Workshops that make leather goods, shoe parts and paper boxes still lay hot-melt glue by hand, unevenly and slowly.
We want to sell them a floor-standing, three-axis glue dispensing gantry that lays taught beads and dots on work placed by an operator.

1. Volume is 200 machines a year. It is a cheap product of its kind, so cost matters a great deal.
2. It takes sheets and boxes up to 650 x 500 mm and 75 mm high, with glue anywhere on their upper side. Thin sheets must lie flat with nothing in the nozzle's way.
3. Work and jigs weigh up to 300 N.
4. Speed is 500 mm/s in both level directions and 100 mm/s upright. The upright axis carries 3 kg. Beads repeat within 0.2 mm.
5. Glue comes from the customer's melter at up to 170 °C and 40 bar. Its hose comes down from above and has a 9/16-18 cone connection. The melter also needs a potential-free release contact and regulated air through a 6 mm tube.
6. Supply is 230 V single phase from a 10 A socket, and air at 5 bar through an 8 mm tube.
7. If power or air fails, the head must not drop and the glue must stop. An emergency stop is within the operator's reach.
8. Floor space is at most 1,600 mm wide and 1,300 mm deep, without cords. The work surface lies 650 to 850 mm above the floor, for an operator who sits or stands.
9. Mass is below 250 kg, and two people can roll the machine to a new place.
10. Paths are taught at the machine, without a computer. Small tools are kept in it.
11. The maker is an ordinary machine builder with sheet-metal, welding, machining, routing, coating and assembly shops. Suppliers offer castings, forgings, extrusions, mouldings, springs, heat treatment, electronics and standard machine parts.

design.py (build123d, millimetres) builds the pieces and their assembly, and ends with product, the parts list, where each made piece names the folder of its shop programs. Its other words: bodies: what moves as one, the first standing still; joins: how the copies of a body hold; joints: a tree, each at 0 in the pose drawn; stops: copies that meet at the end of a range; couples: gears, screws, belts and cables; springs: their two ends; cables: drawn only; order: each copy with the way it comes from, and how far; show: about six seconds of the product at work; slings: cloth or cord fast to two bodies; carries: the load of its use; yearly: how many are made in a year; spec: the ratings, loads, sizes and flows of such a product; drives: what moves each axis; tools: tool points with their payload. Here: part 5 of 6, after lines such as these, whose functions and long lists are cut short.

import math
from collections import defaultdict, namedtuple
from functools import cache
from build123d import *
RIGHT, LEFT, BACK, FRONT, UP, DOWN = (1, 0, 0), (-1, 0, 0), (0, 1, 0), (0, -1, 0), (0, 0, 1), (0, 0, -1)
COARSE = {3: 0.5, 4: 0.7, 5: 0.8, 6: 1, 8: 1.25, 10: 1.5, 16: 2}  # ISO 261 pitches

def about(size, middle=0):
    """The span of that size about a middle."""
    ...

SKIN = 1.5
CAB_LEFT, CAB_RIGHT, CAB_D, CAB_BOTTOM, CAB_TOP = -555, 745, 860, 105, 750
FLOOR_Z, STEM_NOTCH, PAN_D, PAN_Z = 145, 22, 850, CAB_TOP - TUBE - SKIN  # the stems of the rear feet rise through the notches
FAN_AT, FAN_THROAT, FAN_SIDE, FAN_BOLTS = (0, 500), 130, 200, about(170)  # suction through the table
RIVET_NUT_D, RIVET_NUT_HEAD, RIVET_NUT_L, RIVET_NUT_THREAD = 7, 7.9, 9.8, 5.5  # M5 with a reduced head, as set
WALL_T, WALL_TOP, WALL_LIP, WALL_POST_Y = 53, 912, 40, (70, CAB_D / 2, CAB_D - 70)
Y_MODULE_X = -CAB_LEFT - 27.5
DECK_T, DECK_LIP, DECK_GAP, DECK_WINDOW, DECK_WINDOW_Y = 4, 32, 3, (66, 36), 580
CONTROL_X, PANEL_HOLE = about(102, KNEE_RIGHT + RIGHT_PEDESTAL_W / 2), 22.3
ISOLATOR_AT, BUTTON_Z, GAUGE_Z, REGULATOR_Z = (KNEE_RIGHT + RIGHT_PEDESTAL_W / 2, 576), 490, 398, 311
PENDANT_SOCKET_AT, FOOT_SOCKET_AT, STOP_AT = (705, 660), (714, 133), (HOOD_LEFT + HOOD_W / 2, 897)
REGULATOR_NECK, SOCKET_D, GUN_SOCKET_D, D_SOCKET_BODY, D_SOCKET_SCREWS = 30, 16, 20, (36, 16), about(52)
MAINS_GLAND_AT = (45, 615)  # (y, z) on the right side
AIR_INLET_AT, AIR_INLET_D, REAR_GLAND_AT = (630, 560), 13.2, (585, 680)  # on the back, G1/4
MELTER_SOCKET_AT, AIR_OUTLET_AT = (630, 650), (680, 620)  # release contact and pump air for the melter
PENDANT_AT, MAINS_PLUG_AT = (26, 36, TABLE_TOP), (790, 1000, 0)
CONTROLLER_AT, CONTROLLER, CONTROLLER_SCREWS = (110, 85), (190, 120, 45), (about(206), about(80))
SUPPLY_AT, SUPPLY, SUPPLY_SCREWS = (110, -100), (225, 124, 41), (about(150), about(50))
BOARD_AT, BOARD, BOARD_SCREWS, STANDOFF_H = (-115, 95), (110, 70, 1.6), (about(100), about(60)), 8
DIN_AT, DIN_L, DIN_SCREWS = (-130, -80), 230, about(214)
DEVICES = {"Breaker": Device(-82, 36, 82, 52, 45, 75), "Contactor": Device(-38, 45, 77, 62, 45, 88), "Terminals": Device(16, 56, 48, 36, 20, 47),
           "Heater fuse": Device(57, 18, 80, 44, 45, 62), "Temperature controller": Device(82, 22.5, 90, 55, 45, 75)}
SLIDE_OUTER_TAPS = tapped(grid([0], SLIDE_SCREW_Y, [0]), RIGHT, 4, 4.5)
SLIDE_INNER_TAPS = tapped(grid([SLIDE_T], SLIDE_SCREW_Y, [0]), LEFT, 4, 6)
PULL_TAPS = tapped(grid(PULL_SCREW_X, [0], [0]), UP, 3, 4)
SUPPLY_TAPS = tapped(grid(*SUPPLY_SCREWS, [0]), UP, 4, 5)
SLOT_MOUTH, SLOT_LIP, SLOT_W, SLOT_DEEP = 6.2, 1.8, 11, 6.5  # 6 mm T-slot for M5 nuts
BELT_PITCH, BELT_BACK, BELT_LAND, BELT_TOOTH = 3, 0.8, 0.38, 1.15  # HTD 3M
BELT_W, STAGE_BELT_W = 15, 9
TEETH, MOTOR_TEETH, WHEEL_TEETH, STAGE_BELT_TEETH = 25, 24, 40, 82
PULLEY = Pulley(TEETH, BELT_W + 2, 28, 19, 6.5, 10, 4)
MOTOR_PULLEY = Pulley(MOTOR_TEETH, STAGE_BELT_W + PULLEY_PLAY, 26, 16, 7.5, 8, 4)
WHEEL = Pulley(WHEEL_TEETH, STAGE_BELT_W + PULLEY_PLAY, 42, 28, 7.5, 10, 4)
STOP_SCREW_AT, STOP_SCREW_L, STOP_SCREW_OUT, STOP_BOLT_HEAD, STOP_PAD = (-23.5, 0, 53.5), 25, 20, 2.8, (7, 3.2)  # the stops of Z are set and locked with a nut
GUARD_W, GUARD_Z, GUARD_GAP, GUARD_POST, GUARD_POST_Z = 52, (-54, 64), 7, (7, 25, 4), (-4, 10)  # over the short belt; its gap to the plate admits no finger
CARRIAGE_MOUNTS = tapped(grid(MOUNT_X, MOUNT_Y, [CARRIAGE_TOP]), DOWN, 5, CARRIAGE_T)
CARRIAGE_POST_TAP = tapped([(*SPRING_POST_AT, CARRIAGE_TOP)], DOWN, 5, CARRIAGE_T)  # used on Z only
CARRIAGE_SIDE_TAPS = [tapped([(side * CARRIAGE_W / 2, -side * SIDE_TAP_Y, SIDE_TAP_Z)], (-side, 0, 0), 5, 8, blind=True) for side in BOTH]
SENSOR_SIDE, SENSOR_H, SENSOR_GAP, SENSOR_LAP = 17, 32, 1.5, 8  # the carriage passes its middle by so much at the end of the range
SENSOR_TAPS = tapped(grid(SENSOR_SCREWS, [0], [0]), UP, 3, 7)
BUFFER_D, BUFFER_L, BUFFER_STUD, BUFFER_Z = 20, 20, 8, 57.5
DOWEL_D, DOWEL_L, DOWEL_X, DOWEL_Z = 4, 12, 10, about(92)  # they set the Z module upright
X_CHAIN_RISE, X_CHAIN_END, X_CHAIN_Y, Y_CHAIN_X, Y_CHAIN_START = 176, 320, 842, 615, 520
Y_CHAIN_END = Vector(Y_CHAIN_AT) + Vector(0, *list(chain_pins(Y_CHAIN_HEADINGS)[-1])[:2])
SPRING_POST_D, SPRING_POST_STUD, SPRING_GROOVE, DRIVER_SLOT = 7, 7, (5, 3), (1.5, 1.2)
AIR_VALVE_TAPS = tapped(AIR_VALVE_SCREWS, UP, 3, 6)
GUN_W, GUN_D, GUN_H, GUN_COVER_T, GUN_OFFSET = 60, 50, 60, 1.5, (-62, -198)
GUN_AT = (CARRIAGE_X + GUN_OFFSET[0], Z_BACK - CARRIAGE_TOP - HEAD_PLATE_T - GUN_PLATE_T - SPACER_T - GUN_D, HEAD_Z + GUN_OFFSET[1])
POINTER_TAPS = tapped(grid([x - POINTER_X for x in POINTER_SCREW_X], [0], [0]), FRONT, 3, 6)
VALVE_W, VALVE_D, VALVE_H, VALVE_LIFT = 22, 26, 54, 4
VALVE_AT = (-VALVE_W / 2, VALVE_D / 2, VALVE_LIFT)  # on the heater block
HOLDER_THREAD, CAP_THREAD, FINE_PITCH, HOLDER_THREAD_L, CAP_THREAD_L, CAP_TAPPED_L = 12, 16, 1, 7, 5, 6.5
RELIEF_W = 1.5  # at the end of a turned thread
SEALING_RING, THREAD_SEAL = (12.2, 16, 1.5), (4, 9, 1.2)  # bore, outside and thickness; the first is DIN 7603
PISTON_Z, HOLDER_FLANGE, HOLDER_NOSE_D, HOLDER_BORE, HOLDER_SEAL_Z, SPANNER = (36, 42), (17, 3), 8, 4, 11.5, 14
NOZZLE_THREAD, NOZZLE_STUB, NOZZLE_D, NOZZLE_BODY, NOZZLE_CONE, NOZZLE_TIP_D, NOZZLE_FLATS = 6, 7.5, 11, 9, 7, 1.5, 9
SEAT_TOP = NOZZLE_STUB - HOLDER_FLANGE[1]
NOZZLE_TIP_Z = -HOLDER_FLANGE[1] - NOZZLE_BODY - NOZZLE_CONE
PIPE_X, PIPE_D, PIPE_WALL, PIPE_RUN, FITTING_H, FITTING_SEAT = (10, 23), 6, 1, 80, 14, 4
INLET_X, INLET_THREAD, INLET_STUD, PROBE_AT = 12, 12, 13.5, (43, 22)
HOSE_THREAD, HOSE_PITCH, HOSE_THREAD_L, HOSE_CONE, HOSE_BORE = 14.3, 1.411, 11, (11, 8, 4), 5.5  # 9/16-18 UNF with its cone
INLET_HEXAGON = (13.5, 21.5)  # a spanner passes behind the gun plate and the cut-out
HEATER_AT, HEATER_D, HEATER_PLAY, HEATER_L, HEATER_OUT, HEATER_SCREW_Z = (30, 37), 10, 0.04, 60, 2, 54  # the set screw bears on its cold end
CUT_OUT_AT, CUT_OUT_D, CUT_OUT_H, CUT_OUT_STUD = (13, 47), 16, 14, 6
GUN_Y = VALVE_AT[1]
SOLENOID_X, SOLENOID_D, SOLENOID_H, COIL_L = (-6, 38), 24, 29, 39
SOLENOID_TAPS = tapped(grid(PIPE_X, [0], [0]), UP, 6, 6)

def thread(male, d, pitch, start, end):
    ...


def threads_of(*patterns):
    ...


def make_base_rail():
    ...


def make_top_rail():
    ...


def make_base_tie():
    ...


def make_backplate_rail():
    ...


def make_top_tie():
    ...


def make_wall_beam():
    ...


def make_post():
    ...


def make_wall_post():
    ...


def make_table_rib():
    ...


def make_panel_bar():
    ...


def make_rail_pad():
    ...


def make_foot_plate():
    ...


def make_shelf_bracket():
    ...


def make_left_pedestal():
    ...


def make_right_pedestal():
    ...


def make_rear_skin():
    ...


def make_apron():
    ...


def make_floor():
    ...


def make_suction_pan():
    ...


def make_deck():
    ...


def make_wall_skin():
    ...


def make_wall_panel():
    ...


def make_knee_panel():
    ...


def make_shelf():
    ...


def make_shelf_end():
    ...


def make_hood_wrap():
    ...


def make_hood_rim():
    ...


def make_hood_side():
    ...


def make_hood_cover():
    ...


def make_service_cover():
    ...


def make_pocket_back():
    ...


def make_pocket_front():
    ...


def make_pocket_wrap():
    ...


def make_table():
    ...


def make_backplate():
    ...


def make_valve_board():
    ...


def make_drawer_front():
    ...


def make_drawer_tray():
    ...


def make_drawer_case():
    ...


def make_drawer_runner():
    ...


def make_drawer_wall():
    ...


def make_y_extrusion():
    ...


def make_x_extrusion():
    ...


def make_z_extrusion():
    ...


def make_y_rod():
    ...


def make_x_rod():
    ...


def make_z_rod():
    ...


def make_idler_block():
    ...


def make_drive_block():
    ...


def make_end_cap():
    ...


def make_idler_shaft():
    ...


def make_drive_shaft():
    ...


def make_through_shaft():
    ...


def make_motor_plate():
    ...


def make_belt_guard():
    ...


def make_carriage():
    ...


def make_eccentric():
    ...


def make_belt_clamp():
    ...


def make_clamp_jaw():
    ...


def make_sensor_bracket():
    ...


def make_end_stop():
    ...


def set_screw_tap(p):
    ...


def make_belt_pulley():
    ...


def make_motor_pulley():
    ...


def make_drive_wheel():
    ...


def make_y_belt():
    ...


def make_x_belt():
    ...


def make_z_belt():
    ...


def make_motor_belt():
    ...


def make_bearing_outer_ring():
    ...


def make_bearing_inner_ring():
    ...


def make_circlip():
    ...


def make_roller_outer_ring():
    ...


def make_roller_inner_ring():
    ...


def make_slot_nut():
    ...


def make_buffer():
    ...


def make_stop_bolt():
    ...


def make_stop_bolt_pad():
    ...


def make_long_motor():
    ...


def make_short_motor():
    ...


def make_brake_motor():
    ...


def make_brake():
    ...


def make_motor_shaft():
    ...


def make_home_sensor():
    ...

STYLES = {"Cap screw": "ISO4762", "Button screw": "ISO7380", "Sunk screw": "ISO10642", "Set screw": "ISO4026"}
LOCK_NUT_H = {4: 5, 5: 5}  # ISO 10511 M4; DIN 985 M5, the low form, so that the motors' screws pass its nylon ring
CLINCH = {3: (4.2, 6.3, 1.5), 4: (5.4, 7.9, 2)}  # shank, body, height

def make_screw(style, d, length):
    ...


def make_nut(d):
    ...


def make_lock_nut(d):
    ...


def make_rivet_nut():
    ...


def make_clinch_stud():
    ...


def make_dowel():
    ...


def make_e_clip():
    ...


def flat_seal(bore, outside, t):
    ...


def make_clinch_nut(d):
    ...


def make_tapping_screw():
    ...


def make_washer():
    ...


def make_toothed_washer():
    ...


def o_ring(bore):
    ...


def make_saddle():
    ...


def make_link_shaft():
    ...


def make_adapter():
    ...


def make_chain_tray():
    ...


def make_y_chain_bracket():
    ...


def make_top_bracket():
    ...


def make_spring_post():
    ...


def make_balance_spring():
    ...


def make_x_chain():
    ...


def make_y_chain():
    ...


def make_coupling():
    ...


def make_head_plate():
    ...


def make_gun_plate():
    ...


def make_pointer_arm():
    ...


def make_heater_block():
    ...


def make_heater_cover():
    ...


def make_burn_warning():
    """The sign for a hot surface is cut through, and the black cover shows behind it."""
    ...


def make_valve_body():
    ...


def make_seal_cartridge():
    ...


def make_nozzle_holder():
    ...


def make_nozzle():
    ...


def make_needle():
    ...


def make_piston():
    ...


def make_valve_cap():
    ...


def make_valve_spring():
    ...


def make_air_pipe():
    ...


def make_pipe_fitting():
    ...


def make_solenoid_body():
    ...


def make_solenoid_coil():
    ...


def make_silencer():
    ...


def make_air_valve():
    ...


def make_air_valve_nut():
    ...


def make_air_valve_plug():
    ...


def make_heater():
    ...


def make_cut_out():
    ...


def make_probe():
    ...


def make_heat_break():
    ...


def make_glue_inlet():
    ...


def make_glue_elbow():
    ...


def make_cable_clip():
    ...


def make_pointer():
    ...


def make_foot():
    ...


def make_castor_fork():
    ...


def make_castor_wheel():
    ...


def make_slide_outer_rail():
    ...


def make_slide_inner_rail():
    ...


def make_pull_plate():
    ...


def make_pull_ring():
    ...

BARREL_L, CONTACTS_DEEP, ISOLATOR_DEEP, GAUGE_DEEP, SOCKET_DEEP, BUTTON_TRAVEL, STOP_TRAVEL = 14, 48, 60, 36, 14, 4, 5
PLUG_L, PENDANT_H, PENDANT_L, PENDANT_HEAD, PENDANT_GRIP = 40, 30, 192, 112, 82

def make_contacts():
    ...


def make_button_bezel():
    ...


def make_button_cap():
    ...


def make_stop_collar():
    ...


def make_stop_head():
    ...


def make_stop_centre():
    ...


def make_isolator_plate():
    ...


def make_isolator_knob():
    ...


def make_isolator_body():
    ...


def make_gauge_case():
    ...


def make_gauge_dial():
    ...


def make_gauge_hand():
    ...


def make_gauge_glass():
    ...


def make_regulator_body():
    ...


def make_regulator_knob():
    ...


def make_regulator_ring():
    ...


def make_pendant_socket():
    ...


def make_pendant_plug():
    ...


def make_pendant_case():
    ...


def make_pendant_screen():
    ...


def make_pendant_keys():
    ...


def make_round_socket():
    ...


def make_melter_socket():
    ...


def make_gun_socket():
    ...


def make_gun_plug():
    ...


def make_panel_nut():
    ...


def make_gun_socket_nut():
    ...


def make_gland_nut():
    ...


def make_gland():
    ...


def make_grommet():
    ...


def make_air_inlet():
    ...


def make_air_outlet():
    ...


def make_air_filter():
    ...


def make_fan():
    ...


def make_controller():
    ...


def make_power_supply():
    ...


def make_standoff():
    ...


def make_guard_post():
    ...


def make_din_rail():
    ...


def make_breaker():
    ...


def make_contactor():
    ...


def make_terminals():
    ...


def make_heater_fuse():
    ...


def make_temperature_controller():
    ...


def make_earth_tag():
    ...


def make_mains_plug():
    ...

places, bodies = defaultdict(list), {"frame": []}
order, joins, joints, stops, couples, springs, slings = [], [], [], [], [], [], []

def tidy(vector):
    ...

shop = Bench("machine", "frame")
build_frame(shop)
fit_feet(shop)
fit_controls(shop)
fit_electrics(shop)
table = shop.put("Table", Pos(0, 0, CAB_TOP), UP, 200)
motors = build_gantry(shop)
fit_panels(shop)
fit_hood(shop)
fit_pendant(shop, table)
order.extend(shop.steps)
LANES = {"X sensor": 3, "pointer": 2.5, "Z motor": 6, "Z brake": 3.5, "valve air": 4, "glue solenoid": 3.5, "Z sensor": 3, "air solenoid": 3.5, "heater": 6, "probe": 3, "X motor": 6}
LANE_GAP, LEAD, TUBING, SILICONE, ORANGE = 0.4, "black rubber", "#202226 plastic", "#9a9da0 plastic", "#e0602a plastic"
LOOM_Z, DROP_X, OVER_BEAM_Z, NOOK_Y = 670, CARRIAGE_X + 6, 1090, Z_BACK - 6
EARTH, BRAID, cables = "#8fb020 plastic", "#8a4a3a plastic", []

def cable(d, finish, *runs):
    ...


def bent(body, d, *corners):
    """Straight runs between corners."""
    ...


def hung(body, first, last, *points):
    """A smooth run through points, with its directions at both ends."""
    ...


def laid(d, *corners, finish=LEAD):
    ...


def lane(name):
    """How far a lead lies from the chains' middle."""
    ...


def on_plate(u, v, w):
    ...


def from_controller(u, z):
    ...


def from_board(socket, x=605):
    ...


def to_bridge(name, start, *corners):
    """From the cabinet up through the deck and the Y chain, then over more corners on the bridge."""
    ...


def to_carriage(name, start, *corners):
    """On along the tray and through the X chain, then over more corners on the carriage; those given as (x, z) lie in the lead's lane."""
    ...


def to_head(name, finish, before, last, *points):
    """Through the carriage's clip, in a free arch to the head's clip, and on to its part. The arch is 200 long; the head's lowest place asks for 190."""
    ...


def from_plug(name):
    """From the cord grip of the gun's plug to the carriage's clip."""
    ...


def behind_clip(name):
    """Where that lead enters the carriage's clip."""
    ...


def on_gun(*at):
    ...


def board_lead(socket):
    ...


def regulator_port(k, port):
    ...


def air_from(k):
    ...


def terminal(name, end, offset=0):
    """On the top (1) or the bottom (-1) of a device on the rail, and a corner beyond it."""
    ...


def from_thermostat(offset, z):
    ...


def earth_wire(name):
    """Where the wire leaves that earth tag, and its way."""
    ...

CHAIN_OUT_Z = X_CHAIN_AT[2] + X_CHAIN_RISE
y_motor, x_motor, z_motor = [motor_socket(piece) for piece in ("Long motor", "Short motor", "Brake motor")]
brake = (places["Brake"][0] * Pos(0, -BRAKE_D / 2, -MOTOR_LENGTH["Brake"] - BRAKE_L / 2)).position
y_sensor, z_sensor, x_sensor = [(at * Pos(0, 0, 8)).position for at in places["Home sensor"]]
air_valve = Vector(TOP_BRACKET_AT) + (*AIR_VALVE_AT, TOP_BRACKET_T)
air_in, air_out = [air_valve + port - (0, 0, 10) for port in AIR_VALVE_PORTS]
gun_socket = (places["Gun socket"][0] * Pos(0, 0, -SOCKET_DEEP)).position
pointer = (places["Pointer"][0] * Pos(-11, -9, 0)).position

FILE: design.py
# To the bridge, the carriage and the head
x = Y_CHAIN_X + lane("X motor")
cable(6, LEAD, to_bridge("X motor", from_controller(-20, LOOM_Z), (x, x_motor.Y + 40, Y_CHAIN_END.Z), (x, x_motor.Y + 40, x_motor.Z - 50), x_motor + (0, 40, 0), x_motor))
x = Y_CHAIN_X + lane("X sensor")
cable(3, LEAD, to_bridge("X sensor", board_lead("X sensor"), (x, x_sensor.Y + 2, Y_CHAIN_END.Z), (x, x_sensor.Y + 2, x_sensor.Z), x_sensor + (SENSOR_SIDE / 2, 2, 0)))
cable(6, LEAD, to_carriage("Z motor", from_controller(-70, LOOM_Z), (z_motor.X + 40, CHAIN_OUT_Z), (z_motor.X + 40, z_motor.Z - 42), (z_motor.X, z_motor.Z - 42), (z_motor.X, z_motor.Z), z_motor))
cable(3.5, LEAD, to_carriage("Z brake", board_lead("Z brake"), (DROP_X, CHAIN_OUT_Z), (DROP_X, brake.Z - 30), (brake.X, brake.Z - 30), (brake.X, brake.Z), brake))
cable(3, LEAD, to_carriage("Z sensor", board_lead("Z sensor"), (DROP_X, CHAIN_OUT_Z), (DROP_X, z_sensor.Z + 19), (z_sensor.X, z_sensor.Z + 19), z_sensor + (0, 0, 19), z_sensor + (0, 0, SENSOR_SIDE / 2)))
plug = air_valve + (29, 19, 18)
cable(3.5, LEAD, to_carriage("air solenoid", board_lead("air solenoid"), (DROP_X, CHAIN_OUT_Z), (DROP_X, plug.Y + 80, CHAIN_OUT_Z), plug + (0, 80, 0), plug))
cable(4, TUBING, to_carriage("valve air", air_from(0), (air_in.X, CHAIN_OUT_Z), (air_in.X, air_in.Z - 40), air_in - (0, 0, 40), air_in))
for name, finish, start in (("heater", SILICONE, from_thermostat(-4, LOOM_Z + 8)), ("probe", BRAID, from_thermostat(6, LOOM_Z - 8))):
    cable(LANES[name], finish, to_carriage(name, start, (gun_socket.X - 40, CHAIN_OUT_Z), (gun_socket.X - 14, gun_socket.Z), (gun_socket.X, gun_socket.Z)))
at, elbow = behind_clip("valve air"), on_gun(sum(SOLENOID_X) / 2 + 18, GUN_Y + 4, GUN_H + PIPE_RUN + SOLENOID_H + 9)
to_head("valve air", TUBING, bent("carriage", 4, air_out, (air_out.X, air_out.Y, at.Z + 32), (air_out.X, at.Y + 22, at.Z), at + (0, 22, 0), at),
        LEFT, (404, 650, 987), (403, 618, 997), elbow + (56, 1, 0), elbow)
at, coil = behind_clip("glue solenoid"), on_gun(SOLENOID_X[1] + COIL_L + 5, GUN_Y, GUN_H + PIPE_RUN + SOLENOID_H / 2)
to_head("glue solenoid", LEAD, to_carriage("glue solenoid", board_lead("glue solenoid"), (DROP_X, CHAIN_OUT_Z), (DROP_X, at.Z), (at.X, at.Z), at),
        LEFT, (403, 650, 981), coil + (27, 18, -7), coil)
# Heater and probe each have a sleeved pair of cores, and the cut-out two potted leads; heater and cut-out are joined in series inside the plug
heater, probe = on_gun(*HEATER_AT, GUN_H + HEATER_OUT), on_gun(*PROBE_AT, GUN_H + 7)
cut_out = on_gun(CUT_OUT_AT[0], GUN_D + CUT_OUT_H / 2, CUT_OUT_AT[1] + CUT_OUT_D / 2)

to_head("heater", SILICONE, from_plug("heater"), DOWN, (409, 652, 970), heater + (62, 3, 43), heater + (16, 0, 27), heater)
for name, side in zip(("cut-out in", "cut-out out"), about(2.4)):
    aside = Vector(0, -side, 0)
    to_head(name, SILICONE, from_plug(name), DOWN, *[aside + at for at in ((404, 650, 971), heater + (58, 11, 39), heater + (18, 10, 25), cut_out + (7, -6, 17), cut_out)])
to_head("probe", BRAID, from_plug("probe"), DOWN, (418, 661, 977), probe + (52, 9, 44), probe + (12, 0, 25), probe)
cable(2.5, LEAD, to_carriage("pointer", board_lead("pointer"), (DROP_X, CHAIN_OUT_Z), (DROP_X, OVER_BEAM_Z), (310, OVER_BEAM_Z), (310, NOOK_Y, OVER_BEAM_Z), (310, NOOK_Y, 1020), (290, NOOK_Y - 6, 1018)),
      hung("carriage", (-0.95, -0.2, -0.2), (-0.2, -0.3, -0.9), (255, 690, 1011), (214, 676, 980)), hung("head", (0.4, -0.4, -0.8), (0.94, 0, 0.34), pointer + (-16, 10, 26), pointer))

# The Y motor and its sensor, through the rear gland
x, z = REAR_GLAND_AT
behind, wall_x = y_motor.Y + 25, Y_MODULE_X
cable(6, LEAD, bent("frame", 6, *from_controller(30, z), (x - 1.8, 780, z), (x - 1.8, behind, z), (wall_x, behind, z + 70), (wall_x, behind, y_motor.Z), (y_motor.X, behind, y_motor.Z), y_motor))
lead = from_board("Y sensor", 595)
cable(3, LEAD, bent("frame", 3, *lead, (595, lead[0].Y, z), (x + 3.3, 780, z), (x + 3.3, CAB_D + 45, z), (wall_x, CAB_D + 45, z + 40), (wall_x, CAB_D + 8, z + 110), (wall_x, CAB_D + 8, WALL_TOP - 12),
                    (y_sensor.X - 20, CAB_D + 8, WALL_TOP - 12), (y_sensor.X - 20, y_sensor.Y, y_sensor.Z), y_sensor - (SENSOR_SIDE / 2, 0, 0)))

# Mains, the stop circuit and 24 V
y, z = MAINS_GLAND_AT
cable(8, LEAD, hung("frame", RIGHT, RIGHT, (ISOLATOR_AT[0] + 25, y - 5, ISOLATOR_AT[1]), (CAB_RIGHT - 12, y, z)),
      hung("frame", RIGHT, BACK, (CAB_RIGHT + 28, y, z), (800, 45, 606), (828, 48, 567), (855, 62, 470), (857, 85, 373), (838, 115, 294), (818, 155, 220), (795, 400, 30), (MAINS_PLUG_AT[0], 800, 6), Vector(MAINS_PLUG_AT) + (0, 0, 15)))
(x, z), at = ISOLATOR_AT, terminal("Terminals", 1, -5)[0]
laid(2.5, (x + 15, ISOLATOR_DEEP, z), (x + 15, at.Y, z), (x + 15, at.Y, at.Z + 30), at + (0, 0, 30), at, finish=EARTH)
laid(6, (x, ISOLATOR_DEEP, z), (x, 250, z), (x, 250, terminal("Breaker", 1)[1].Z), *terminal("Breaker", 1)[::-1])
laid(4, *terminal("Breaker", -1), *terminal("Contactor", -1)[::-1])
laid(4, *terminal("Contactor", 1, 8), *terminal("Terminals", 1, -20)[::-1])
supply = on_plate(SUPPLY_AT[0] - SUPPLY[0] / 2 + 8, SUPPLY_AT[1], 18)
laid(4, *terminal("Terminals", -1, 20), supply + (40, 0, -50), supply + (40, 0, -20), supply - (0, 0, 20))
cable(2.5, EARTH, hung("frame", DOWN, DOWN, terminal("Terminals", -1, 5)[0], earth_wire("backplate")[0]))
at, (tag, _) = terminal("Terminals", 1, 5)[0], earth_wire("frame")
laid(2.5, at, (at.X, at.Y, LOOM_Z + 25), (Y_CHAIN_X + 26, at.Y, LOOM_Z + 25), (Y_CHAIN_X + 26, DECK_WINDOW_Y + 9, LOOM_Z + 25), (Y_CHAIN_X + 26, DECK_WINDOW_Y + 9, tag.Z + 22),
     (tag.X, DECK_WINDOW_Y + 9, tag.Z + 22), (tag.X, tag.Y + 15, tag.Z), tag, finish=EARTH)
(tag, way), (stud_tag, stud_way) = earth_wire("deck"), earth_wire("hood")
cable(2.5, EARTH, hung("frame", way, -stud_way, tag, tag + (5, -30, 15), tag + (22, -5, 45), stud_tag + (-8, 32, 0), stud_tag))
at = terminal("Terminals", 1, 22)[0]
laid(5, at, (at.X, at.Y, PAN_Z - 12), (FAN_AT[0] + 140, at.Y, PAN_Z - 12), (FAN_AT[0] + 140, at.Y, PAN_Z - 110), (*FAN_AT, PAN_Z - 110), (*FAN_AT, PAN_Z - 75))
start, stop = [Vector(x + 5, CONTACTS_DEEP, BUTTON_Z) for x in CONTROL_X]
laid(3, start - (0, 0, 10), start + (0, 200, -10), *terminal("Contactor", 1, -12)[::-1])
laid(3, start + (0, 0, 10), start + (0, 30, 10), stop + (0, 30, 10), stop + (0, 0, 10))
window_at, emergency = Vector(Y_CHAIN_X + 20, DECK_WINDOW_Y + 10, CAB_TOP + 15), Vector(STOP_AT[0] + 5, CONTACTS_DEEP, STOP_AT[1])
laid(3, stop - (0, 0, 10), (stop.X, window_at.Y, stop.Z - 10), (window_at.X, window_at.Y, LOOM_Z), window_at, window_at + (60, 0, 0), (window_at.X + 60, 90, window_at.Z), emergency + (0, 42, 0), emergency)
low = on_plate(CONTROLLER_AT[0], CONTROLLER_AT[1] - CONTROLLER[1] / 2 - 10, 18)
laid(5, supply + (0, 0, 20), supply + (40, 0, 20), low + (40, -70, -35), low + (0, -70, -35), low - (0, 70, 0))
laid(3, supply + (0, 0, 40), supply + (55, 0, 40), *from_board("supply", 625)[::-1])
fuse, corner = terminal("Heater fuse", 1)
laid(4, supply + (0, 0, 52), supply + (70, 0, 52), corner + (58, 0, 0), corner, fuse)
laid(4, *terminal("Heater fuse", -1), *terminal("Temperature controller", -1, 5)[::-1])
at = on_plate(DIN_AT[0] + DEVICES["Temperature controller"].x, DIN_AT[1] + DEVICES["Temperature controller"].long / 2, 45)
laid(3, low - (0, 85, 0), low - (0, 85, 15), at + (0, 0, low.Z - 15 - at.Z), at)
(x, z), (at, corner) = MELTER_SOCKET_AT, terminal("Contactor", -1, 14)
laid(3, (x, CAB_D - SOCKET_DEEP, z), (x, 770, z), (x, 770, corner.Z - 40), (x, at.Y, corner.Z - 40), corner - (0, 0, 40), at)
laid(5, low - (0, 30, 0), low - (0, 30, 25), low + (50, -30, -25), *from_board("controller", 623.5)[::-1])
x, z = PENDANT_SOCKET_AT
laid(6, (x, SOCKET_DEEP, z), (x, 60, z), (x - 20, 120, z), (x - 20, low.Y + 70, z), *from_controller(70, z)[::-1])
x, z = FOOT_SOCKET_AT
laid(3, (x, SOCKET_DEEP, z), (x, 70, z), (x - 40, 70, z + 70), (x - 40, low.Y + 50, z + 70), low + (60, 50, -25), low + (0, 50, -25), low + (0, 50, 0))
cable(6, ORANGE, hung("frame", FRONT, BACK, Vector(PENDANT_AT) + (0, -PLUG_L, PENDANT_H / 2), (34, -55, 768), (46, -102, 764), (62, -122, 730), (113, -114, 575), (150, -110, 426), (198, -100, 231), (291, -90, 148),
                      (440, -80, 184), (576, -70, 320), (653, -70, 457), (694, -74, 593), (PENDANT_SOCKET_AT[0], -PLUG_L - 2, PENDANT_SOCKET_AT[1])))

# Air from the filter to the regulators and their gauges, and from the right one to the outlet
for k, x in enumerate(about(14, AIR_INLET_AT[0])):
    port, y = regulator_port(k, 0), CAB_D - SKIN - 54
    laid(6, (x, y, AIR_INLET_AT[1]), (x, y - 50, AIR_INLET_AT[1]), (x + 32, y - 50, port[2]), (x + 32, 240, port[2]), (port[0], 110, port[2]), port, finish=TUBING)
    x, y, z = regulator_port(k, 2)
    laid(4, (x, y, z), (x, y + 30, z), (x, y + 30, GAUGE_Z), (x, GAUGE_DEEP, GAUGE_Z), finish=TUBING)
(x, z), port = AIR_OUTLET_AT, regulator_port(1, 1)
laid(6, port, (port[0], 90, port[2]), (x, 90, z + 20), (x, 760, z + 20), (x, 810, z), (x, CAB_D - SOCKET_DEEP, z), finish=TUBING)


# ---------------------------------------------------------------- pieces

WHITE, BLUE, TABLE_RED = "#e4e4df paint", "#1450b4 paint", "#c0502a plastic"
ANODISED, BLACK_PAINT, BLACK, YELLOW, RED, GREY = "#17171a anodised", "#1a1a1c paint", "black plastic", "#e8b416 plastic", "#c8201e plastic", "#b8bcc0 plastic"
STEEL, SHEET, ALUMINIUM, BRASS = "mild steel S235", "steel DC01", "aluminium 6061-T6", "brass C360"


def made(material, finish, *names, **more):
    return {name: {"folder": name.lower().replace(" ", "_"), "material": material, "finish": finish, **more} for name in names}


def bought(what, material, finish, *names, **more):
    return {name: {"bought": what, "material": material, "finish": finish, **more} for name in names}


def unit(what, **parts):
    """The parts of one bought unit, each with its own words."""
    return {name.replace("_", " "): {"bought": what, **more} for name, more in parts.items()}


def screwed(d, pitch, start, end, male=True):
    """A thread on the z axis."""
    return thread(male, d, pitch, (0, 0, start), (0, 0, end))


BARREL, COLLAR = [screwed(22, 1, 0, -BARREL_L)], [screwed(22, 1, -SKIN, -BARREL_L - 2, False)]
CONTACTS = dict(material="PA6", finish=BLACK, threads=COLLAR, grams=35)
pieces = {
    **made(STEEL, WHITE, "Base rail", "Base tie", "Top rail", "Top tie", "Wall beam", "Post", "Backplate rail", "Wall post", "Table rib", "Panel bar", "Rail pad", "Foot plate", "Shelf bracket", "Drawer runner"),
    **made(SHEET, WHITE, "Floor", "Drawer wall", "Suction pan", "Left pedestal", "Right pedestal", "Rear skin", "Apron", "Wall skin", "Deck", "Hood side", "Hood wrap", "Hood rim"),
    **made(SHEET, BLUE, "Wall panel", "Knee panel", "Shelf", "Shelf end", "Drawer front", "Drawer tray", "Pocket back", "Pocket front", "Pocket wrap", "Hood cover", "Service cover"),
    **made("galvanised steel DX51D", "zinc steel", "Drawer case"),
    **made("aluminium 5052-H32", "aluminium", "Backplate"),
    **made("phenolic laminate", TABLE_RED, "Table"),
    **made("FR4", "green plastic", "Valve board"),
    **made("aluminium 6063-T6", ANODISED, "Y extrusion", "X extrusion", "Z extrusion"),
    **made("hardened shaft steel", "chrome", "Y rod", "X rod", "Z rod", "Link shaft"),
    **made(ALUMINIUM, ANODISED, "Idler block", "Drive block", "Belt clamp", "Clamp jaw", "Saddle", "Adapter", "Head plate", "Gun plate", "Motor plate", "Heater block", "End stop", "Pointer arm"),
    **made(ALUMINIUM, ANODISED, "Carriage", threads=threads_of(CARRIAGE_MOUNTS, CARRIAGE_POST_TAP, *CARRIAGE_SIDE_TAPS)),
    **made("aluminium 5052-H32", ANODISED, "End cap", "Heater cover", "Belt guard"),
    **made(SHEET, BLACK_PAINT, "Sensor bracket", "Chain tray", "Y chain bracket", "Top bracket"),
    **made("steel C45", "steel", "Idler shaft", "Drive shaft", "Through shaft"),
    **made("stainless steel 303", "stainless steel", "Eccentric"),
    **made("stainless steel 303", "stainless steel", "Spring post", threads=[screwed(5, COARSE[5], -RELIEF_W, -SPRING_POST_STUD)]),
    **made("stainless steel 304", "stainless steel", "Valve spring"),
    **made("stainless steel 304", "#e8b416 paint", "Burn warning"),  # silicone paint, for the heat
    **made("spring steel", "steel", "Balance spring"),
    **made("stainless steel 420", "stainless steel", "Needle"),
    **made(BRASS, "brass", "Seal cartridge", "Piston"),
    **made("brass C260", "brass", "Air pipe"),
    **made(BRASS, "brass", "Valve body", threads=[screwed(HOLDER_THREAD, FINE_PITCH, 0, HOLDER_THREAD_L, False), screwed(CAP_THREAD, FINE_PITCH, VALVE_H, VALVE_H - CAP_TAPPED_L, False)]),
    **made(BRASS, "brass", "Nozzle holder", threads=[screwed(HOLDER_THREAD, FINE_PITCH, RELIEF_W, HOLDER_THREAD_L - 1.5), screwed(NOZZLE_THREAD, COARSE[NOZZLE_THREAD], -HOLDER_FLANGE[1], SEAT_TOP + 1, False)]),
    **made(BRASS, "brass", "Nozzle", threads=[screwed(NOZZLE_THREAD, COARSE[NOZZLE_THREAD], RELIEF_W - HOLDER_FLANGE[1], SEAT_TOP)]),
    **made(BRASS, "brass", "Valve cap", threads=[screwed(CAP_THREAD, FINE_PITCH, VALVE_H - RELIEF_W, VALVE_H - CAP_THREAD_L)]),

    **{name: {"bought": STYLES[name.rpartition(" ")[0]] + " " + name.rpartition(" ")[2], "finish": "zinc steel"} for name in places if " screw M" in name},
    "Sunk screw M5x25": {"bought": "ISO10642 M5x25", "material": "stainless steel 304", "finish": "stainless steel"},  # at the gun it passes little heat; the adapter takes the same screw
    "Nut M16": {"bought": "ISO4032 M16"},
    "Nut M4": {"bought": "ISO4032 M4", "material": BRASS, "finish": "brass"},
    "Lock nut M4": {"bought": "ISO10511 M4"},
    **bought("low nylon-insert lock nut DIN 985 M5, class 8", STEEL, "zinc steel", "Lock nut M5", threads=[screwed(5, COARSE[5], 0, LOCK_NUT_H[5], False)]),
    "E-clip": {"bought": "DIN6799 2.3", "flexible": True},
    "Clinch stud": {"bought": "STUD M4x10"},
    "Dowel": {"bought": f"ISO2338 {DOWEL_D}x{DOWEL_L}"},
    **bought("steel rivet nut M5 with a small countersunk head, for a 3 mm wall, as set", STEEL, "zinc steel", "Rivet nut", threads=[screwed(5, COARSE[5], RIVET_NUT_THREAD - RIVET_NUT_L, -RIVET_NUT_L, False)]),
    **bought("flat sealing ring DIN 7603 12 x 16 x 1.5, copper", "copper", "copper", "Sealing ring"),
    **bought("thread seal for M4, a stainless disc with a bonded FKM lip", "stainless steel 304", "stainless steel", "Thread seal"),
    "Washer": {"bought": "ISO7089 M6"},
    **bought("pan head tapping screw ISO 7049 ST4.2 x 9.5", STEEL, "zinc steel", "Tapping screw 4.2x9.5", threads=[screwed(4.2, -1.4, 0, -9.5)]),
    **bought("toothed lock washer DIN 6798 A 4.3", "spring steel", "zinc steel", "Toothed washer"),
    **{f"Clinch nut M{d}": {"bought": f"CLINCH M{d}"} for d in CLINCH},
    **bought("T-slot nut M5 with a sprung ball, for slot 6", STEEL, "zinc steel", "Slot nut", threads=[screwed(5, COARSE[5], -1, -SLOT_LIP - 4, False)]),
    **bought("shaft circlip DIN 471 10 x 1", "spring steel", "blackened steel", "Circlip", flexible=True),
    **{f"O-ring {bore}": {"bought": f"O-ring {bore} x 1.5 FKM", "material": "rubber FKM", "finish": "black rubber"} for bore in (3, 4, 7, 11, 16)},

    **bought("flanged ball bearing F6900-2RS", "bearing steel 100Cr6", "steel", "Bearing outer ring", "Bearing inner ring"),
    **bought("U-groove track roller bearing SG15", "bearing steel 100Cr6", "steel", "Roller outer ring", "Roller inner ring"),
    **bought("rubber buffer 20 x 20 with M5 stud, 70 Shore A, 130 N/mm", "rubber", "black rubber", "Buffer", threads=[screwed(5, COARSE[5], 0, -BUFFER_STUD)]),
    **unit("stop bolt M4 x 25 with a urethane pad, 90 Shore A", Stop_bolt=dict(material=STEEL, finish="zinc steel", threads=[screwed(4, COARSE[4], 0, -STOP_SCREW_L)]),
           Stop_bolt_pad=dict(material="rubber", finish="black rubber")),
    **bought("hex standoff M4 x 25, male-female, stud 4 long", BRASS, "brass", "Guard post",
             threads=[screwed(4, COARSE[4], 0, -GUARD_POST[2]), screwed(4, COARSE[4], GUARD_POST[1], GUARD_POST[1] - 8, False)]),
    **{name: {"bought": f"timing pulley HTD 3M, {p.teeth} teeth, bore {p.bore}", "material": ALUMINIUM, "finish": "aluminium", "threads": threads_of(set_screw_tap(p))}
       for name, p in (("Belt pulley", PULLEY), ("Motor pulley", MOTOR_PULLEY), ("Drive wheel", WHEEL))},
    **bought("timing belt HTD 3M, 15 wide, by the metre", "rubber", "black rubber", "Y belt", "X belt", "Z belt"),
    **bought(f"timing belt HTD {STAGE_BELT_TEETH * BELT_PITCH}-3M, {STAGE_BELT_W} wide", "rubber", "black rubber", "Motor belt"),
    **unit("NEMA 23 stepper motor 57 x 112, 3 N m, 4.2 A", Long_motor=dict(material=STEEL, finish=BLACK_PAINT, grams=1550), Long_motor_shaft=dict(material=STEEL, finish="steel")),
    **unit("NEMA 23 stepper motor 57 x 76, 1.9 N m, 3 A", Short_motor=dict(material=STEEL, finish=BLACK_PAINT, grams=1030), Short_motor_shaft=dict(material=STEEL, finish="steel")),
    **unit("NEMA 23 stepper motor 57 x 56, 1.2 N m, 3 A, with a spring-applied brake of 1 N m, 24 V 4 W", Brake_motor=dict(material=STEEL, finish=BLACK_PAINT, grams=700),
           Brake_motor_shaft=dict(material=STEEL, finish="steel"), Brake=dict(material=STEEL, finish=BLACK_PAINT, grams=330)),
    **bought("clamp shaft coupling 25 x 30, bores 10 and 12", ALUMINIUM, "aluminium", "Coupling"),
    **bought("inductive proximity sensor, 17 mm square, 24 V NPN, 4 mm on any metal", "ABS", YELLOW, "Home sensor", threads=threads_of(SENSOR_TAPS)),
    **bought("cable drag chain, 56 x 28 outside, R38, with strain-relief end brackets", "PA6", BLACK, "X chain", "Y chain", flexible=True),
    **bought("cushioned steel cable clamp for a 12 mm bundle, M5", STEEL, BLACK_PAINT, "Cable clip", grams=7),

    **unit("5/2 solenoid valve 24 V 4.8 W, spring return, for 120 C, with silencers", Solenoid_body=dict(material=ALUMINIUM, finish="#d8d8d4 paint", threads=threads_of(SOLENOID_TAPS), grams=70),
           Solenoid_coil=dict(material="PA6", finish=BLACK, grams=60), Silencer=dict(material=BRASS, finish="brass")),
    **unit("3/2 solenoid valve 24 V 3 W, vents when off", Air_valve=dict(material=ALUMINIUM, finish=BLACK_PAINT, threads=threads_of(AIR_VALVE_TAPS), grams=80),
           Air_valve_nut=dict(material="PA6", finish=BLACK), Air_valve_plug=dict(material="PA6", finish=GREY)),
    **bought("compression fitting M6 for 6 mm pipe, with its seal", BRASS, "brass", "Pipe fitting", threads=[screwed(6, COARSE[6], 0, -5)]),
    **bought("hot-melt hose nipple 9/16-18 with in-line filter", "stainless steel 304", "stainless steel", "Glue inlet",
             threads=[screwed(INLET_THREAD, FINE_PITCH, 0, -INLET_STUD), screwed(HOSE_THREAD, HOSE_PITCH, INLET_HEXAGON[1], INLET_HEXAGON[1] + HOSE_THREAD_L)]),
    **bought("hot-melt swivel elbow 9/16-18, sealing on its cones", "stainless steel 304", "stainless steel", "Glue elbow",
             threads=[screwed(HOSE_THREAD, HOSE_PITCH, INLET_HEXAGON[1] + 3, INLET_HEXAGON[1] + HOSE_THREAD_L, False)]),
    **bought("steatite spacer bush 12 x 5.5 x 6", "ceramic", "#d8d4c8 paint", "Heat break", grams=2),
    **bought("cartridge heater 24 V 200 W, 10 across and 60 long, with sleeved leads", "stainless steel 304", "stainless steel", "Heater"),
    **bought("ceramic thermal cut-out 210 C, 24 V DC 10 A, manual reset, M4 stud, potted leads", "ceramic", "#3a3a3c paint", "Cut out", threads=[screwed(4, COARSE[4], 0, -CUT_OUT_STUD)], grams=8),
    **bought("Pt100 screw-in temperature probe M6", "stainless steel 304", "stainless steel", "Probe", threads=[screwed(6, COARSE[6], 0, -9)]),
    **bought("red laser pointer module 24 V 0.2 W, in its holder", ALUMINIUM, BLACK_PAINT, "Pointer", threads=threads_of(POINTER_TAPS), grams=25),

    **bought("levelling foot M16 x 100, pad 80", STEEL, "zinc steel", "Foot", threads=[screwed(16, COARSE[16], 30, 135)], grams=330),
    **unit("swivel castor with a 75 mm polyurethane wheel on a 77 x 67 plate, 75 kg", Castor_fork=dict(material=STEEL, finish="zinc steel"), Castor_wheel=dict(material="PA6", finish="#d9d2b4 plastic")),
    **unit("partial-extension ball slide 35 x 300, opens 210, 20 kg, with hold-in", Slide_outer_rail=dict(material=STEEL, finish="zinc steel", threads=threads_of(SLIDE_OUTER_TAPS), grams=110),
           Slide_inner_rail=dict(material=STEEL, finish="zinc steel", threads=threads_of(SLIDE_INNER_TAPS), grams=70)),
    **unit("flush turning ring pull 95 mm", Pull_plate=dict(material="zinc", finish="chrome", threads=threads_of(PULL_TAPS)), Pull_ring=dict(material="zinc", finish="chrome")),

    **unit("rotary isolator switch, 2 poles and an unswitched earth terminal, 230 V 20 A", Isolator_plate=dict(material="PA6", finish=YELLOW, threads=BARREL), Isolator_knob=dict(material="PA6", finish=RED),
           Isolator_body=dict(material="PA6", finish=GREY, threads=COLLAR, grams=110)),
    **unit("push button switch 22 mm, green, 1 NO, 230 V 6 A", Start_button_bezel=dict(material="zinc", finish="chrome", threads=BARREL), Start_button_cap=dict(material="PC", finish="#0c7a4a plastic"),
           Start_button_contacts=CONTACTS),
    **unit("push button switch 22 mm, red, 1 NC, 230 V 6 A", Stop_button_bezel=dict(material="zinc", finish="chrome", threads=BARREL), Stop_button_cap=dict(material="PC", finish="#8c1616 plastic"),
           Stop_button_contacts=CONTACTS),
    **unit("emergency stop switch 22 mm, turn to release, 1 NC, 230 V 6 A", Stop_collar=dict(material="PA6", finish=YELLOW, threads=BARREL), Stop_head=dict(material="PC", finish=RED),
           Stop_centre=dict(material="PC", finish="#4a4a4a plastic"), Stop_contacts=CONTACTS),
    **unit("panel pressure gauge 40 mm, 0 to 10 bar", Gauge_case=dict(material=STEEL, finish="chrome", grams=70), Gauge_dial=dict(material=ALUMINIUM, finish="#c9ccd0 paint"),
           Gauge_hand=dict(material=ALUMINIUM, finish=BLACK_PAINT), Gauge_glass=dict(material="acrylic", finish="clear")),
    **unit("air pressure regulator AR2000, with push-in fittings", Regulator_body=dict(material="zinc", finish="#9a9da0 paint", threads=[screwed(REGULATOR_NECK, 1.5, -SKIN, 9)], grams=200),
           Regulator_knob=dict(material="ABS", finish=BLACK)),
    **bought("panel nut M30 x 1.5", "ABS", RED, "Regulator ring", threads=[screwed(REGULATOR_NECK, 1.5, 0, 7, False)]),
    **bought("air filter AF2000 G1/4, with push-in fittings", "zinc", "#9a9da0 paint", "Air filter", threads=[screwed(AIR_INLET_D, 1.337, -SKIN, -SKIN - 10, False)], grams=190),
    **bought("push-in fitting G1/4 for 8 mm tube", BRASS, "chrome", "Air inlet", threads=[screwed(AIR_INLET_D, 1.337, 0, -10)]),
    **bought("bulkhead push-in fitting M16 x 1 for 6 mm tube, self-sealing", BRASS, "chrome", "Air outlet", threads=[screwed(SOCKET_D, 1, 0, -SOCKET_DEEP)]),
    **bought("panel socket D-sub 15", "PA6", "#b9a23c plastic", "Pendant socket"),
    **bought("D-sub 15 plug, moulded on its lead", "PVC", ORANGE, "Pendant plug"),
    **unit("teach pendant with keypad and display, 24 V 2 W", Pendant_case=dict(material="ABS", finish="#34363a plastic", grams=330), Pendant_screen=dict(material="acrylic", finish="#4c545a plastic"),
           Pendant_keys=dict(material="PET", finish="#6a7480 plastic")),
    **bought("round panel socket GX16, 2 pins, 125 V 7 A", "zinc", "chrome", "Round socket", threads=[screwed(SOCKET_D, 1, 0, -SOCKET_DEEP)]),
    **bought("panel nut M16 x 1", BRASS, "chrome", "Panel nut", threads=[screwed(SOCKET_D, 1, -SKIN, -SKIN - 4, False)]),
    **bought("round panel socket GX16, 3 pins, 125 V 7 A", "zinc", "chrome", "Melter socket", threads=[screwed(SOCKET_D, 1, 0, -SOCKET_DEEP)]),
    **bought("round panel socket GX20, 4 pins, 10 A", "zinc", "chrome", "Gun socket", threads=[screwed(GUN_SOCKET_D, 1, 0, -SOCKET_DEEP), screwed(GUN_SOCKET_D, 1, 2, 8)]),
    **bought("angled cable plug GX20, 4 contacts, 10 A, with cord grip", "zinc", BLACK_PAINT, "Gun plug", threads=[screwed(GUN_SOCKET_D, 1, 2.5, 8, False)], grams=50),
    **bought("panel nut M20 x 1", BRASS, "chrome", "Gun socket nut", threads=[screwed(GUN_SOCKET_D, 1, -SKIN, -SKIN - 4, False)]),
    **bought("cable gland M16 x 1.5, cable 4.5 to 10 mm", "PA6", BLACK, "Gland", threads=[screwed(SOCKET_D, 1.5, 0, -8)]),  # the rear one has a two-hole seal
    **bought("lock nut M16 x 1.5 for a cable gland", "PA6", BLACK, "Gland nut", threads=[screwed(SOCKET_D, 1.5, -SKIN, -SKIN - 5, False)]),
    **bought("edge grommet 66 x 36", "rubber", "black rubber", "Grommet"),
    **bought("backward-curved centrifugal fan 230 V 60 W", "PA6", BLACK, "Fan", grams=1300),
    **bought("three-axis dispensing controller with stepper drivers, 24 V, 4.2 A a phase, PNP outputs", ALUMINIUM, BLACK_PAINT, "Controller", grams=900),
    **bought("enclosed power supply 230 V to 24 V 600 W, with fan", ALUMINIUM, "aluminium", "Power supply", threads=threads_of(SUPPLY_TAPS), grams=950),
    **bought("hex standoff M3 x 8, male-female", BRASS, "brass", "Standoff", threads=[screwed(3, COARSE[3], 0, -5), screwed(3, COARSE[3], STANDOFF_H, STANDOFF_H - 6, False)]),
    **bought(f"DIN rail 35 x 7.5, {DIN_L} long", STEEL, "zinc steel", "DIN rail"),
    **bought("circuit breaker, 2 poles, 230 V C10", "PA6", "white plastic", "Breaker", grams=210),
    **bought("contactor 230 V coil, 3 poles of 12 A, with holding contact", "PA6", GREY, "Contactor", grams=330),
    **bought("terminal blocks 2.5 mm2, live, neutral and earth", "PA6", GREY, "Terminals", grams=90),
    **bought("rail fuse holder with a 10 A fuse, 10 x 38", "PA6", "white plastic", "Heater fuse", grams=60),
    **bought("rail temperature controller for Pt100, 24 V, solid-state output 10 A, RS-485", "PA6", GREY, "Temperature controller", grams=130),
    **bought("ring terminal M4 for the earth wire", "copper", "zinc steel", "Earth tag"),
    **bought("mains plug, 3 pins, 250 V 10 A", "PVC", BLACK, "Mains plug"),
}


def copies(piece, shape):
    return [at * shape for at in places[piece]]


def screw_copies(piece):
    style, _, size = piece.rpartition(" M")
    d, length = size.split("x")
    return copies(piece, make_screw(style, int(d), int(length)))


if __name__ == "__main__":
    assembly = Compound(children=[
        *copies("Base rail", make_base_rail()),  # Base rail
        *copies("Base tie", make_base_tie()),  # Base tie
        *copies("Foot plate", make_foot_plate()),  # Foot plate
        *copies("Floor", make_floor()),  # Floor
        *copies("Post", make_post()),  # Post
        *copies("Drawer wall", make_drawer_wall()),  # Drawer wall
        *copies("Drawer runner", make_drawer_runner()),  # Drawer runner
        *copies("Backplate rail", make_backplate_rail()),  # Backplate rail
        *copies("Top rail", make_top_rail()),  # Top rail
        *copies("Wall beam", make_wall_beam()),  # Wall beam
        *copies("Top tie", make_top_tie()),  # Top tie
        *copies("Table rib", make_table_rib()),  # Table rib
        *copies("Suction pan", make_suction_pan()),  # Suction pan
        *copies("Clinch nut M4", make_clinch_nut(4)),  # Clinch nut M4
        *copies("Left pedestal", make_left_pedestal()),  # Left pedestal
        *copies("Right pedestal", make_right_pedestal()),  # Right pedestal
        *copies("Clinch nut M3", make_clinch_nut(3)),  # Clinch nut M3
        *copies("Rear skin", make_rear_skin()),  # Rear skin
        *copies("Apron", make_apron()),  # Apron
        *copies("Panel bar", make_panel_bar()),  # Panel bar
        *copies("Shelf bracket", make_shelf_bracket()),  # Shelf bracket
        *copies("Wall post", make_wall_post()),  # Wall post
        *copies("Rail pad", make_rail_pad()),  # Rail pad
        *copies("Wall skin", make_wall_skin()),  # Wall skin
        *copies("Deck", make_deck()),  # Deck
        *copies("Rivet nut", make_rivet_nut()),  # Rivet nut
        *copies("Foot", make_foot()),  # Foot
        *copies("Nut M16", make_nut(16)),  # Nut M16
        *copies("Castor fork", make_castor_fork()),  # Castor fork
        *copies("Castor wheel", make_castor_wheel()),  # Castor wheel
        *screw_copies("Cap screw M8x16"),  # Cap screw M8x16
        *copies("Round socket", make_round_socket()),  # Round socket
        *copies("Panel nut", make_panel_nut()),  # Panel nut
        *copies("Gland", make_gland()),  # Gland
        *copies("Gland nut", make_gland_nut()),  # Gland nut
        *copies("Start button bezel", make_button_bezel()),  # Start button bezel
        *copies("Start button cap", make_button_cap()),  # Start button cap
        *copies("Start button contacts", make_contacts()),  # Start button contacts
        *copies("Gauge case", make_gauge_case()),  # Gauge case
        *copies("Gauge dial", make_gauge_dial()),  # Gauge dial
        *copies("Gauge hand", make_gauge_hand()),  # Gauge hand
        *copies("Gauge glass", make_gauge_glass()),  # Gauge glass
        *screw_copies("Button screw M3x6"),  # Button screw M3x6
        *copies("Regulator body", make_regulator_body()),  # Regulator body
        *copies("Regulator knob", make_regulator_knob()),  # Regulator knob
        *copies("Regulator ring", make_regulator_ring()),  # Regulator ring
        *copies("Stop button bezel", make_button_bezel()),  # Stop button bezel
        *copies("Stop button cap", make_button_cap()),  # Stop button cap
        *copies("Stop button contacts", make_contacts()),  # Stop button contacts
        *copies("Isolator plate", make_isolator_plate()),  # Isolator plate
        *copies("Isolator knob", make_isolator_knob()),  # Isolator knob
        *copies("Isolator body", make_isolator_body()),  # Isolator body
        *copies("Pendant socket", make_pendant_socket()),  # Pendant socket
        *copies("Melter socket", make_melter_socket()),  # Melter socket
        *copies("Air outlet", make_air_outlet()),  # Air outlet
        *copies("Air filter", make_air_filter()),  # Air filter
        *copies("Air inlet", make_air_inlet()),  # Air inlet
        *copies("Grommet", make_grommet()),  # Grommet
        *copies("Fan", make_fan()),  # Fan
        *screw_copies("Button screw M4x8"),  # Button screw M4x8
        *copies("Backplate", make_backplate()),  # Backplate
        *copies("Power supply", make_power_supply()),  # Power supply
        *copies("Controller", make_controller()),  # Controller
        *screw_copies("Button screw M4x6"),  # Button screw M4x6
        *copies("Standoff", make_standoff()),  # Standoff
        *copies("Valve board", make_valve_board()),  # Valve board
        *copies("DIN rail", make_din_rail()),  # DIN rail
        *copies("Terminals", make_terminals()),  # Terminals
        *copies("Contactor", make_contactor()),  # Contactor
        *copies("Breaker", make_breaker()),  # Breaker
        *copies("Heater fuse", make_heater_fuse()),  # Heater fuse
        *copies("Temperature controller", make_temperature_controller()),  # Temperature controller
        *copies("Toothed washer", make_toothed_washer()),  # Toothed washer
        *copies("Earth tag", make_earth_tag()),  # Earth tag
        *screw_copies("Button screw M5x16"),  # Button screw M5x16
        *copies("Table", make_table()),  # Table
        *copies("Y extrusion", make_y_extrusion()),  # Y extrusion
        *copies("Y rod", make_y_rod()),  # Y rod
        *copies("Slot nut", make_slot_nut()),  # Slot nut
        *copies("Carriage", make_carriage()),  # Carriage
        *copies("Eccentric", make_eccentric()),  # Eccentric
        *copies("Roller outer ring", make_roller_outer_ring()),  # Roller outer ring
        *copies("Roller inner ring", make_roller_inner_ring()),  # Roller inner ring
        *screw_copies("Button screw M5x20"),  # Button screw M5x20
        *copies("Belt clamp", make_belt_clamp()),  # Belt clamp
        *screw_copies("Set screw M4x12"),  # Set screw M4x12
        *screw_copies("Sunk screw M3x20"),  # Sunk screw M3x20
        *screw_copies("Set screw M3x8"),  # Set screw M3x8
        *screw_copies("Set screw M3x12"),  # Set screw M3x12
        *copies("Clamp jaw", make_clamp_jaw()),  # Clamp jaw

        *copies("Idler block", make_idler_block()),  # Idler block
        *copies("Bearing outer ring", make_bearing_outer_ring()),  # Bearing outer ring
        *copies("Bearing inner ring", make_bearing_inner_ring()),  # Bearing inner ring
        *copies("Belt pulley", make_belt_pulley()),  # Belt pulley
        *copies("Idler shaft", make_idler_shaft()),  # Idler shaft
        *screw_copies("Set screw M4x5"),  # Set screw M4x5
        *copies("Circlip", make_circlip()),  # Circlip
        *screw_copies("Cap screw M4x50"),  # Cap screw M4x50
        *copies("Drive shaft", make_drive_shaft()),  # Drive shaft
        *copies("Buffer", make_buffer()),  # Buffer
        *copies("Y belt", make_y_belt()),  # Y belt
        *copies("End cap", make_end_cap()),  # End cap
        *screw_copies("Button screw M3x8"),  # Button screw M3x8
        *copies("Sensor bracket", make_sensor_bracket()),  # Sensor bracket
        *copies("Home sensor", make_home_sensor()),  # Home sensor
        *screw_copies("Button screw M5x8"),  # Button screw M5x8
        *copies("End stop", make_end_stop()),  # End stop
        *screw_copies("Button screw M5x25"),  # Button screw M5x25
        *copies("Drive block", make_drive_block()),  # Drive block
        *copies("Through shaft", make_through_shaft()),  # Through shaft
        *copies("Motor plate", make_motor_plate()),  # Motor plate
        *copies("Long motor", make_long_motor()),  # Long motor
        *copies("Long motor shaft", make_motor_shaft()),  # Long motor shaft
        *screw_copies("Cap screw M5x16"),  # Cap screw M5x16
        *copies("Lock nut M5", make_lock_nut(5)),  # Lock nut M5
        *copies("Motor pulley", make_motor_pulley()),  # Motor pulley
        *screw_copies("Button screw M4x12"),  # Button screw M4x12
        *copies("Drive wheel", make_drive_wheel()),  # Drive wheel
        *screw_copies("Set screw M4x8"),  # Set screw M4x8
        *copies("Motor belt", make_motor_belt()),  # Motor belt
        *copies("Guard post", make_guard_post()),  # Guard post
        *copies("Belt guard", make_belt_guard()),  # Belt guard
        *copies("Coupling", make_coupling()),  # Coupling
        *copies("Link shaft", make_link_shaft()),  # Link shaft
        *copies("Saddle", make_saddle()),  # Saddle
        *screw_copies("Sunk screw M5x12"),  # Sunk screw M5x12
        *copies("X extrusion", make_x_extrusion()),  # X extrusion
        *copies("X rod", make_x_rod()),  # X rod
        *copies("X belt", make_x_belt()),  # X belt
        *copies("Short motor", make_short_motor()),  # Short motor
        *copies("Short motor shaft", make_motor_shaft()),  # Short motor shaft
        *copies("Adapter", make_adapter()),  # Adapter
        *copies("Dowel", make_dowel()),  # Dowel
        *copies("Z extrusion", make_z_extrusion()),  # Z extrusion
        *copies("Z rod", make_z_rod()),  # Z rod
        *copies("Z belt", make_z_belt()),  # Z belt
        *screw_copies("Cap screw M4x25"),  # Cap screw M4x25
        *copies("Stop bolt", make_stop_bolt()),  # Stop bolt
        *copies("Stop bolt pad", make_stop_bolt_pad()),  # Stop bolt pad
        *copies("Brake motor", make_brake_motor()),  # Brake motor
        *copies("Brake motor shaft", make_motor_shaft()),  # Brake motor shaft
        *copies("Brake", make_brake()),  # Brake
        *copies("Spring post", make_spring_post()),  # Spring post
        *copies("Chain tray", make_chain_tray()),  # Chain tray
        *copies("Y chain bracket", make_y_chain_bracket()),  # Y chain bracket
        *copies("Top bracket", make_top_bracket()),  # Top bracket
        *copies("Air valve", make_air_valve()),  # Air valve
        *copies("Air valve nut", make_air_valve_nut()),  # Air valve nut
        *copies("Air valve plug", make_air_valve_plug()),  # Air valve plug
        *copies("Gun socket", make_gun_socket()),  # Gun socket
        *copies("Gun socket nut", make_gun_socket_nut()),  # Gun socket nut
        *copies("Balance spring", make_balance_spring()),  # Balance spring
        *copies("Head plate", make_head_plate()),  # Head plate
        *copies("Pointer arm", make_pointer_arm()),  # Pointer arm
        *copies("Pointer", make_pointer()),  # Pointer
        *screw_copies("Button screw M3x10"),  # Button screw M3x10
        *copies("Heater block", make_heater_block()),  # Heater block
        *copies("Heater", make_heater()),  # Heater
        *copies("Cut out", make_cut_out()),  # Cut out
        *copies("Probe", make_probe()),  # Probe
        *copies("Sealing ring", flat_seal(*SEALING_RING)),  # Sealing ring
        *copies("Glue inlet", make_glue_inlet()),  # Glue inlet
        *copies("Glue elbow", make_glue_elbow()),  # Glue elbow
        *copies("Valve body", make_valve_body()),  # Valve body
        *copies("Seal cartridge", make_seal_cartridge()),  # Seal cartridge
        *copies("O-ring 3", o_ring(3)),  # O-ring 3
        *copies("O-ring 7", o_ring(7)),  # O-ring 7
        *copies("Nozzle holder", make_nozzle_holder()),  # Nozzle holder
        *copies("Nozzle", make_nozzle()),  # Nozzle
        *copies("Needle", make_needle()),  # Needle
        *copies("Piston", make_piston()),  # Piston
        *copies("E-clip", make_e_clip()),  # E-clip
        *copies("O-ring 11", o_ring(11)),  # O-ring 11
        *copies("Valve spring", make_valve_spring()),  # Valve spring
        *copies("O-ring 16", o_ring(16)),  # O-ring 16
        *copies("Valve cap", make_valve_cap()),  # Valve cap
        *screw_copies("Set screw M4x25"),  # Set screw M4x25
        *copies("Thread seal", flat_seal(*THREAD_SEAL)),  # Thread seal
        *copies("Nut M4", make_nut(4)),  # Nut M4
        *copies("O-ring 4", o_ring(4)),  # O-ring 4
        *screw_copies("Cap screw M3x30"),  # Cap screw M3x30
        *copies("Heater cover", make_heater_cover()),  # Heater cover
        *copies("Burn warning", make_burn_warning()),  # Burn warning
        *copies("Pipe fitting", make_pipe_fitting()),  # Pipe fitting
        *copies("Air pipe", make_air_pipe()),  # Air pipe
        *copies("Solenoid body", make_solenoid_body()),  # Solenoid body
        *copies("Solenoid coil", make_solenoid_coil()),  # Solenoid coil
        *copies("Silencer", make_silencer()),  # Silencer
        *copies("Heat break", make_heat_break()),  # Heat break
        *copies("Gun plate", make_gun_plate()),  # Gun plate
        *screw_copies("Sunk screw M5x25"),  # Sunk screw M5x25
        *copies("Washer", make_washer()),  # Washer
        *screw_copies("Button screw M6x14"),  # Button screw M6x14
        *copies("Gun plug", make_gun_plug()),  # Gun plug
        *copies("Cable clip", make_cable_clip()),  # Cable clip
        *copies("Y chain", make_y_chain()),  # Y chain
        *copies("Lock nut M4", make_lock_nut(4)),  # Lock nut M4
        *copies("X chain", make_x_chain()),  # X chain
        *copies("Wall panel", make_wall_panel()),  # Wall panel
        *copies("Tapping screw 4.2x9.5", make_tapping_screw()),  # Tapping screw 4.2x9.5
        *copies("Drawer tray", make_drawer_tray()),  # Drawer tray
        *copies("Drawer front", make_drawer_front()),  # Drawer front
        *copies("Pull plate", make_pull_plate()),  # Pull plate
        *copies("Pull ring", make_pull_ring()),  # Pull ring
        *screw_copies("Button screw M3x5"),  # Button screw M3x5
        *copies("Slide outer rail", make_slide_outer_rail()),  # Slide outer rail
        *copies("Slide inner rail", make_slide_inner_rail()),  # Slide inner rail
        *copies("Drawer case", make_drawer_case()),  # Drawer case
        *copies("Knee panel", make_knee_panel()),  # Knee panel
        *copies("Shelf", make_shelf()),  # Shelf
        *copies("Shelf end", make_shelf_end()),  # Shelf end
        *copies("Service cover", make_service_cover()),  # Service cover
        *copies("Hood side", make_hood_side()),  # Hood side
        *copies("Clinch stud", make_clinch_stud()),  # Clinch stud
        *copies("Hood wrap", make_hood_wrap()),  # Hood wrap
        *copies("Hood rim", make_hood_rim()),  # Hood rim
        *copies("Stop collar", make_stop_collar()),  # Stop collar
        *copies("Stop head", make_stop_head()),  # Stop head
        *copies("Stop centre", make_stop_centre()),  # Stop centre
        *copies("Stop contacts", make_contacts()),  # Stop contacts
        *copies("Hood cover", make_hood_cover()),  # Hood cover
        *copies("Pocket back", make_pocket_back()),  # Pocket back
        *copies("Pocket front", make_pocket_front()),  # Pocket front
        *copies("Pocket wrap", make_pocket_wrap()),  # Pocket wrap
        *copies("Pendant case", make_pendant_case()),  # Pendant case
        *copies("Pendant screen", make_pendant_screen()),  # Pendant screen
        *copies("Pendant keys", make_pendant_keys()),  # Pendant keys
        *copies("Pendant plug", make_pendant_plug()),  # Pendant plug
        *copies("Mains plug", make_mains_plug()),  # Mains plug
    ])

NOZZLE_AT = tidy(Vector(GUN_AT) + Vector(VALVE_AT) + (0, 0, NOZZLE_TIP_Z))
product = {
    "name": "Three-axis hot-melt glue dispensing gantry",
    "yearly": 200,
    "pieces": pieces,
    "bodies": bodies,
    "joins": joins,
    "joints": joints,  # x and y end at their buffers, z at its stop screws; the controller stops 3 mm short of them
    "stops": stops,
    "couples": couples,
    "springs": springs,
    "slings": slings,
    "drives": [{"joint": "y", "by": motors["y"], "rated": 125, "peak": 250, "speed": 500},
               {"joint": "x", "by": motors["x"], "rated": 85, "peak": 180, "speed": 500},
               {"joint": "z", "by": motors["z"], "rated": 80, "peak": 140, "speed": 100, "brake": True},
               {"joint": "needle", "by": motors["needle"], "rated": 70, "peak": 85, "speed": 100}],
    "tools": [{"on": "Nozzle-1", "at": NOZZLE_AT, "payload_kg": 3}],
